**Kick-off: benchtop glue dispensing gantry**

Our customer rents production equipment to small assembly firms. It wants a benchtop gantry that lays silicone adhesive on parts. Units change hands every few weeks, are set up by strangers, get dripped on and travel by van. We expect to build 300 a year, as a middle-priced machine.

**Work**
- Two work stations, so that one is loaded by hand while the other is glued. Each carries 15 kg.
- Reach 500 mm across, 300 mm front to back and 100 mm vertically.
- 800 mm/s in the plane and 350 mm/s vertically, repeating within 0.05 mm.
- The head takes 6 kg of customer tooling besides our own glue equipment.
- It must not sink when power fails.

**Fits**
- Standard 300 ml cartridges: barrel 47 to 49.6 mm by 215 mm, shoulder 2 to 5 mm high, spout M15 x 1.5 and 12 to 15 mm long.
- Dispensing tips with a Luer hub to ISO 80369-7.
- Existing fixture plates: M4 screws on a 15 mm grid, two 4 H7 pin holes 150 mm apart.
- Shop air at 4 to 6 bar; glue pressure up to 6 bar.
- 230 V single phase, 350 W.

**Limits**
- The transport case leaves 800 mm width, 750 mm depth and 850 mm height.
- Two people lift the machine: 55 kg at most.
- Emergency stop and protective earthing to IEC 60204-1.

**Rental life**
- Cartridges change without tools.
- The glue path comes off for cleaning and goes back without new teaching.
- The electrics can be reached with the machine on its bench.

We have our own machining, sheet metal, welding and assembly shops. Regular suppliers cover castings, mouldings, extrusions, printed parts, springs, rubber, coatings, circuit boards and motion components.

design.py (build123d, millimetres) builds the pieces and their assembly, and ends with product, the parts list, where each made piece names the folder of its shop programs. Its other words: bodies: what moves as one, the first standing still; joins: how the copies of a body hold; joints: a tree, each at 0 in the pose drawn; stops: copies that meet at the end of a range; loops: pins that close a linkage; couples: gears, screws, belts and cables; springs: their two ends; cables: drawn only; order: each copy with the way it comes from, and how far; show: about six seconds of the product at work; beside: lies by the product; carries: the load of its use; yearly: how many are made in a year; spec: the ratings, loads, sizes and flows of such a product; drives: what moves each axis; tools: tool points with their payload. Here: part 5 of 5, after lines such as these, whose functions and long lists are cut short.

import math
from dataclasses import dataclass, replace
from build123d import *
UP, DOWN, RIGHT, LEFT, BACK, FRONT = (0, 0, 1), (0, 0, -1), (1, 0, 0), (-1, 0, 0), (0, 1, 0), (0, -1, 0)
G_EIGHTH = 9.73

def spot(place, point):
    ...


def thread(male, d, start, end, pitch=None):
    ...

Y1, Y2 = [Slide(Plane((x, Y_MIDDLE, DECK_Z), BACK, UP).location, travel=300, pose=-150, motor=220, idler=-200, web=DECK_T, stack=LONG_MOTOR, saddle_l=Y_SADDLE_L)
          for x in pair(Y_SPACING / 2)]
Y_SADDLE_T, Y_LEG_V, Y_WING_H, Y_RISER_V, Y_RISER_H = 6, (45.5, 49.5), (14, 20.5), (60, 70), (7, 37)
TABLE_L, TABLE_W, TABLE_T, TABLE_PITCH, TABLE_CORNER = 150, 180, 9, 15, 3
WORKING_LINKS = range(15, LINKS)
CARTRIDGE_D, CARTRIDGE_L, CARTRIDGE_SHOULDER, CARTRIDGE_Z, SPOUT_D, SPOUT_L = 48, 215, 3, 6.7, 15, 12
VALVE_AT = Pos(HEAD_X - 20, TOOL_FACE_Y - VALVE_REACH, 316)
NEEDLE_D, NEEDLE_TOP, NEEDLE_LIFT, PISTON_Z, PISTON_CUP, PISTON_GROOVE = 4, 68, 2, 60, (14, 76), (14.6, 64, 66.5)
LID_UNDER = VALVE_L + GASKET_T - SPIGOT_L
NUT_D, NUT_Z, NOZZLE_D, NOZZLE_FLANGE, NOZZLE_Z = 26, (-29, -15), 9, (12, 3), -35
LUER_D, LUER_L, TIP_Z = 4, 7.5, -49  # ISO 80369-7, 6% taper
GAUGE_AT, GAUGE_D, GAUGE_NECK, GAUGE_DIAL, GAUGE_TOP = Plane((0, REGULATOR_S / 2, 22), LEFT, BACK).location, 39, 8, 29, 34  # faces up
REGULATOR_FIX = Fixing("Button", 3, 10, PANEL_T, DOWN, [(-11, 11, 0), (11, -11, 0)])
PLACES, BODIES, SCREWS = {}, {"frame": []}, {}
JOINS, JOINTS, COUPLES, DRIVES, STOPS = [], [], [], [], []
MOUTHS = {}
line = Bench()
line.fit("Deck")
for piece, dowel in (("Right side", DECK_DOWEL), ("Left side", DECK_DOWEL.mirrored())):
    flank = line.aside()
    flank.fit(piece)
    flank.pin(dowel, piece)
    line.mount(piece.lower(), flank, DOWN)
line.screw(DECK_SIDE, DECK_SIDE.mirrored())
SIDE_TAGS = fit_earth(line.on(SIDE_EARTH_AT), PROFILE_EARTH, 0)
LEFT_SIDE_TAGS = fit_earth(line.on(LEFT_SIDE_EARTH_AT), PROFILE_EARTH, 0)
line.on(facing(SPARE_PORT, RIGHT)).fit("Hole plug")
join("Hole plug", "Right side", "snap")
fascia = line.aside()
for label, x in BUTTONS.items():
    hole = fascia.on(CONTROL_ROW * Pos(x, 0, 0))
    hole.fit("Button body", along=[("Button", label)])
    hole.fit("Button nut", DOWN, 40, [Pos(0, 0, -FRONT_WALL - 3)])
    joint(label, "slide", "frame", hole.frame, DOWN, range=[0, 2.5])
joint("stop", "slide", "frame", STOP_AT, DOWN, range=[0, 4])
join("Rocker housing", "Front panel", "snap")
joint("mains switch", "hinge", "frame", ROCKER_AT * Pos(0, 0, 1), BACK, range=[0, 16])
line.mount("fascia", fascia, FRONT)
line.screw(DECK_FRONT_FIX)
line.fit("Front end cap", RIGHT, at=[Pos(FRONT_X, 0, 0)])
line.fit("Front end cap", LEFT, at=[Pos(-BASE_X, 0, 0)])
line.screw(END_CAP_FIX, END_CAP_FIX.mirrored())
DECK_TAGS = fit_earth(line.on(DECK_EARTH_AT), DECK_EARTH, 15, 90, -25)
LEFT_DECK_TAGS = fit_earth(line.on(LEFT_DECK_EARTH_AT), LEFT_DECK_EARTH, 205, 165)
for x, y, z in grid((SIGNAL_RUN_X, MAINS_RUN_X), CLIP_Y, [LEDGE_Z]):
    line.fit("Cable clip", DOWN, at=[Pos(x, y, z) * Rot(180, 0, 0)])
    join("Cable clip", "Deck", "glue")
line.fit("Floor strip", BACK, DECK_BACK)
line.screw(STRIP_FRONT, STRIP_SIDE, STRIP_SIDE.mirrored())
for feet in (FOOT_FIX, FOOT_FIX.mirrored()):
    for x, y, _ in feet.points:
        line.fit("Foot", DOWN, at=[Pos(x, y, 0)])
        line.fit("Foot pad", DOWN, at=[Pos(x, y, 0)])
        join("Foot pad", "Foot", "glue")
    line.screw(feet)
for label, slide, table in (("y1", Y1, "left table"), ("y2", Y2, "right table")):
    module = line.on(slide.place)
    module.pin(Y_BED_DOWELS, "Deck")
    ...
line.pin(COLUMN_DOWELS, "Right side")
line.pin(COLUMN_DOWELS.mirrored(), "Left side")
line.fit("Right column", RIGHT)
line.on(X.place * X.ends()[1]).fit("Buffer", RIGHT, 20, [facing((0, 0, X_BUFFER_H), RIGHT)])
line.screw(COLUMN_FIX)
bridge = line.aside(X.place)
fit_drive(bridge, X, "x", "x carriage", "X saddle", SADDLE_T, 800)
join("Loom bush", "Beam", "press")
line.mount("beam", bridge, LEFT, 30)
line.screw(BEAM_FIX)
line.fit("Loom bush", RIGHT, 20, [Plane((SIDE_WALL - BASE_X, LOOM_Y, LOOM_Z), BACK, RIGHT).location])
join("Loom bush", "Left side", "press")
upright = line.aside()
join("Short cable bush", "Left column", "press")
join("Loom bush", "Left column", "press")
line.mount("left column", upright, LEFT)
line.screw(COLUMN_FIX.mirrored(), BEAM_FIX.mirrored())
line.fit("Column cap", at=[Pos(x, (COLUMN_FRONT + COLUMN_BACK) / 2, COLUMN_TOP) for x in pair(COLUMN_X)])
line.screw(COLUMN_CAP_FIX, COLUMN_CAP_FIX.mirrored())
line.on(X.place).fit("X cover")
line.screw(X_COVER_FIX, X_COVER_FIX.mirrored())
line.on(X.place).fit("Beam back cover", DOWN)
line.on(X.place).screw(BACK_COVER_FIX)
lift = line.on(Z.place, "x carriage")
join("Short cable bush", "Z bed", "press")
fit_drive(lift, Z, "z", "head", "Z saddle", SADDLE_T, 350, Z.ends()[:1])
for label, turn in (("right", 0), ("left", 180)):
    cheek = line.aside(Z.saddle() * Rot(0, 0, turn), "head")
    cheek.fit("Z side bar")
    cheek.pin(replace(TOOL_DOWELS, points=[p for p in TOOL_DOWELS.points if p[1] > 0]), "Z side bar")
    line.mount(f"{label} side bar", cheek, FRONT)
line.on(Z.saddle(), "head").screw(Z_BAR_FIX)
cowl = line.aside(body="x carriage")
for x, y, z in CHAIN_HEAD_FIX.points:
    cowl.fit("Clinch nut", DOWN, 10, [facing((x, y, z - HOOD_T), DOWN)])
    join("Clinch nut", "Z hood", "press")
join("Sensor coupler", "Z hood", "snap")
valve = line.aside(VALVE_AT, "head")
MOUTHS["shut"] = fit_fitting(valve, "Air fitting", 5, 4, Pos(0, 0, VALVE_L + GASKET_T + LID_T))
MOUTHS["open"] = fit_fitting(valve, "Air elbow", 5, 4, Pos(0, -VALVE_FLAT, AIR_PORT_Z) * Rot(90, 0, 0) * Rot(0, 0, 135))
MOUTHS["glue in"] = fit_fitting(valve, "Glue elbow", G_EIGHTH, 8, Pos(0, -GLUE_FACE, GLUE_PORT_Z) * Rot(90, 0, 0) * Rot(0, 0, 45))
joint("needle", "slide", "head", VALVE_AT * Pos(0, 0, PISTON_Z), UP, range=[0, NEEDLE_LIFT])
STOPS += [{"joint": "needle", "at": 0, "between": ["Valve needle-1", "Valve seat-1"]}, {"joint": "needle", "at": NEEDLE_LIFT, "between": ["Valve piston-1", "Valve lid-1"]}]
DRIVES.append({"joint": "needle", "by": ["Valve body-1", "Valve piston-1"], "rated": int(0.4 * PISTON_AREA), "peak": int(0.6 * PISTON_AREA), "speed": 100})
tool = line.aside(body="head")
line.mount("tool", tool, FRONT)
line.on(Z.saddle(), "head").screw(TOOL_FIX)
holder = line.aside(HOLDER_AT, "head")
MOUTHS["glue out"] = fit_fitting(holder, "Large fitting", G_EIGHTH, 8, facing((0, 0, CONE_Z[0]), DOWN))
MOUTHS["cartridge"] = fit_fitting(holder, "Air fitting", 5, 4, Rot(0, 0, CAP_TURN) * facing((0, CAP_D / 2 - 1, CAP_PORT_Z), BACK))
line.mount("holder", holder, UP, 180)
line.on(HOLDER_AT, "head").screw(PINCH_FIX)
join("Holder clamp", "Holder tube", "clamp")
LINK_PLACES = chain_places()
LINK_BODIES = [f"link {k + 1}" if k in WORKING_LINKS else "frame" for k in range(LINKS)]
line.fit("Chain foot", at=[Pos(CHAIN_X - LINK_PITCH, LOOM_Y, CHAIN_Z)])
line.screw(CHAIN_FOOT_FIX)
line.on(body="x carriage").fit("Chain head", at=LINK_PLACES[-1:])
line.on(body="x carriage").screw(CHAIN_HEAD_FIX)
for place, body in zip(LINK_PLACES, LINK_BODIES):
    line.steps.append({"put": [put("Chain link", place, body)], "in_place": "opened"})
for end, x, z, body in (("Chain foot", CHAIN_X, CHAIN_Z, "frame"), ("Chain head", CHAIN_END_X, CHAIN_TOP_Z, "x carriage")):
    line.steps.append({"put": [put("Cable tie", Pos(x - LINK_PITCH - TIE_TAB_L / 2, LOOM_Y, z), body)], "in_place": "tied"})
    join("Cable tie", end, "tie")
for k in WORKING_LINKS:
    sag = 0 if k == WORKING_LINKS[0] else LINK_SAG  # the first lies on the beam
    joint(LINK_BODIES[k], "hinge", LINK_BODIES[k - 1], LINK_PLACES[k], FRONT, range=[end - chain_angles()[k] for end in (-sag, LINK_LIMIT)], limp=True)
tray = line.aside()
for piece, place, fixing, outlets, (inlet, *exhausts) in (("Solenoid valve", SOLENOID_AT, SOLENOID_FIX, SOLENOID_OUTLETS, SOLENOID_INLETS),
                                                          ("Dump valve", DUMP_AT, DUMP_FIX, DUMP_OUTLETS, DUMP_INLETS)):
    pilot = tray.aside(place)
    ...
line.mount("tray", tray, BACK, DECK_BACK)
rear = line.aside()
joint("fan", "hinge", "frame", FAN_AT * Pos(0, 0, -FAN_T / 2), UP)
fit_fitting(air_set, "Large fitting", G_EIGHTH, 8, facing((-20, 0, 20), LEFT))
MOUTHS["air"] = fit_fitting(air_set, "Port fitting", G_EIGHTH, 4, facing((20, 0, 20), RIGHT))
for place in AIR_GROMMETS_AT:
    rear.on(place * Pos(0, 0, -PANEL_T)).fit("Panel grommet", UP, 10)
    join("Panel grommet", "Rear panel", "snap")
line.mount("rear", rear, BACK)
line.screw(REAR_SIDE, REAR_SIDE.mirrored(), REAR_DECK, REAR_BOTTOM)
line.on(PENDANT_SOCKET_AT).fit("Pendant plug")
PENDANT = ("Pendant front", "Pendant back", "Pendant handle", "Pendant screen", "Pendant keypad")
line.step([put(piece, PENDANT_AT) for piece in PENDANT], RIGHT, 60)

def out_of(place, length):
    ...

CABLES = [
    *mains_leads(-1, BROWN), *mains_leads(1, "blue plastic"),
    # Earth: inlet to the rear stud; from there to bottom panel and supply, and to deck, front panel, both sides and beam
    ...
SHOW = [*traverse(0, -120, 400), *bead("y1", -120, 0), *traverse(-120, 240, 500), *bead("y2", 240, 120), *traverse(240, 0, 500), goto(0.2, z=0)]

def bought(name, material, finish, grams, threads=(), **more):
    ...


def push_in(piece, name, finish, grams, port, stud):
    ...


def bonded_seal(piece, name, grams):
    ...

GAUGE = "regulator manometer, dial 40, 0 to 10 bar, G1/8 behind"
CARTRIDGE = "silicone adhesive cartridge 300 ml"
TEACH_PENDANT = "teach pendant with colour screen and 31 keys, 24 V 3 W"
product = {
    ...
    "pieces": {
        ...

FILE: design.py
        "Cartridge regulator": bought("miniature relieving air pressure regulator with reverse-flow valve, 4 mm tube, 0 to 6 bar", "pbt", "black plastic", 50,
                                      [*REGULATOR_FIX.threads(8), thread(False, G_EIGHTH, *out_of(GAUGE_AT, -10))]),
        "Gauge": bought(GAUGE, "steel", "black paint", 70, [thread(True, G_EIGHTH, 0, -8)]),
        "Gauge dial": bought(GAUGE, "aluminium", "white paint", 1.5),
        "Air tee": bought("push-in tee, 4 mm tube, with foot, 10 bar", "pbt", "black plastic", 7),
        **push_in("Air fitting", "straight push-in connector M5, 4 mm tube, 10 bar", "nickel", 7.6, 5, 4),
        **push_in("Port fitting", "straight push-in connector G1/8, 4 mm tube, 10 bar", "nickel", 12, G_EIGHTH, 6),
        **push_in("Large fitting", "straight push-in connector G1/8, 8 mm tube, 10 bar", "nickel", 16.3, G_EIGHTH, 6),
        **push_in("Air elbow", "push-in elbow M5, 4 mm tube, long, 10 bar", "black plastic", 5.1, 5, 4),
        **push_in("Glue elbow", "push-in elbow G1/8, 8 mm tube, 10 bar", "#2f4fb5 plastic", 13.6, G_EIGHTH, 5.5),
        "Spout seal": bought("flat EPDM sealing ring 15 x 24 x 6, 40 Shore A", "rubber EPDM", "black rubber", 1.9),
        **bonded_seal("Seat seal", "self-centring bonded seal M14, 14.7 x 22 x 1.5, nitrile, 400 bar", 1.7),
        **bonded_seal("Lid seal", "self-centring bonded seal M20, 20.7 x 28 x 1.5, nitrile, 400 bar", 2.2),
        "Dispensing tip": bought("stainless dispensing tip 18 G, flanged Luer hub", "stainless steel 304", "stainless steel", 2),
        "Cartridge": bought(CARTRIDGE, "HDPE", "white plastic", 345, [thread(True, SPOUT_D, CARTRIDGE_Z, CARTRIDGE_Z - SPOUT_L)]),
        "Plunger": bought(CARTRIDGE, "HDPE", "white plastic", 6),
        "Pendant front": bought(TEACH_PENDANT, "ABS", "#262b27 plastic", 230),
        "Pendant back": bought(TEACH_PENDANT, "ABS", "#262b27 plastic", 200),
        "Pendant handle": bought(TEACH_PENDANT, "ABS", "#d9772b plastic", 15),
        "Pendant screen": bought(TEACH_PENDANT, "glass", "#9db4dc plastic", 50),
        "Pendant keypad": bought(TEACH_PENDANT, "PC", "#cfe0df plastic", 30),
    },
    "bodies": BODIES,
    "joins": JOINS,
    "joints": JOINTS,
    "stops": STOPS,
    "couples": COUPLES,
    "loops": [{"between": [LINK_BODIES[WORKING_LINKS[-1]], "x carriage"], "at": tuple(LINK_PLACES[WORKING_LINKS.stop].position), "axis": FRONT}],
    "drives": DRIVES,
    "springs": [{"copy": "Valve spring-1", "from": ["needle", spot(VALVE_AT, (0, 0, PISTON_CUP[1]))], "to": ["head", spot(VALVE_AT, (0, 0, LID_UNDER))]}],
    "tools": [{"on": "Dispensing tip-1", "at": spot(VALVE_AT, (0, 0, TIP_Z)), "payload_kg": 6},
              *[{"on": f"Table-{k + 1}", "at": spot(axis.saddle(), (0, 0, Y_RISER_H[1] + TABLE_T)), "payload_kg": 15} for k, axis in enumerate((Y1, Y2))]],
    "carries": [{"on": ["Table-1"], "newtons": 150}, {"on": ["Table-2"], "newtons": 150}, {"on": ["Tool plate-1"], "newtons": 60}],

    # Rails
    #   230 V AC, 2 A: inlet with fuse T4A > two-pole rocker > filter > supply. Rear, bottom and front panel, both sides, deck, beam and supply each have an earth lead.
    #   +36 V, 9.7 A: supply > connection board, fuse 10 A (8.4 A at the peak) > 24 V converter, and the drive rail.
    #   Drive rail, 36 V, 7.2 A: two force-guided relays in series, with precharge > four drivers (up to 2.9 A each on Y, 2 A on X, 1.8 A on Z).
    #   +24 V auxiliary, fuse 1.5 A: controller and pendant (0.5 A), fan (0.1 A), four home switches.
    #   +24 V run, fuse 1.5 A: stop button > latch relay > relay coils, brake (0.5 A), solenoid and dump valve (0.13 A each).
    # Motors: each on its own driver (X 2.8 A a phase; Y1, Y2 and Z 4.2 A), by a four-core 0.75 mm2 cable of 5 mm with a plug at each end;
    #   step and direction come from the controller by a 4 mm cable.
    #   A two-core lead from the board loops through the four enable inputs; its current keeps the motors off until the precharge is over.
    # Brake, solenoid and dump valve: controller outputs of 2 A, through the board with its surge diodes, by two-core cables.
    # Home switches (three cores) and start, reset and purge buttons (two cores): board plugs, then the signal cable to the controller's inputs.
    # Stop button, four cores: one NC contact cuts the run rail, so the brake closes, the needle shuts and the holder vents at once;
    #   the other has the controller ramp the axes down in 0.3 s. The relays cut the drives after 0.5 s or more (stop category 1).
    # Reset works only if all three relays have opened. The board frees the brake and reports "ready" 1.4 s after the drive rail is up.
    "cables": CABLES,
    "order": line.steps,
    "show": SHOW,
    "beside": [f"{piece}-1" for piece in PENDANT],
    "spec": {"grams": 45000,
             "volts": 230, "watts": 350,
             "flows": [{"of": "silicone adhesive", "bar": 6, "in": spot(MOUTHS["glue in"], (0, 0, -4)), "out": spot(VALVE_AT, (0, 0, NOZZLE_Z - LUER_L + 1)),
                        "open": {"needle": NEEDLE_LIFT}, "shut": {"needle": 0}, "bore": 0.9}]},
}
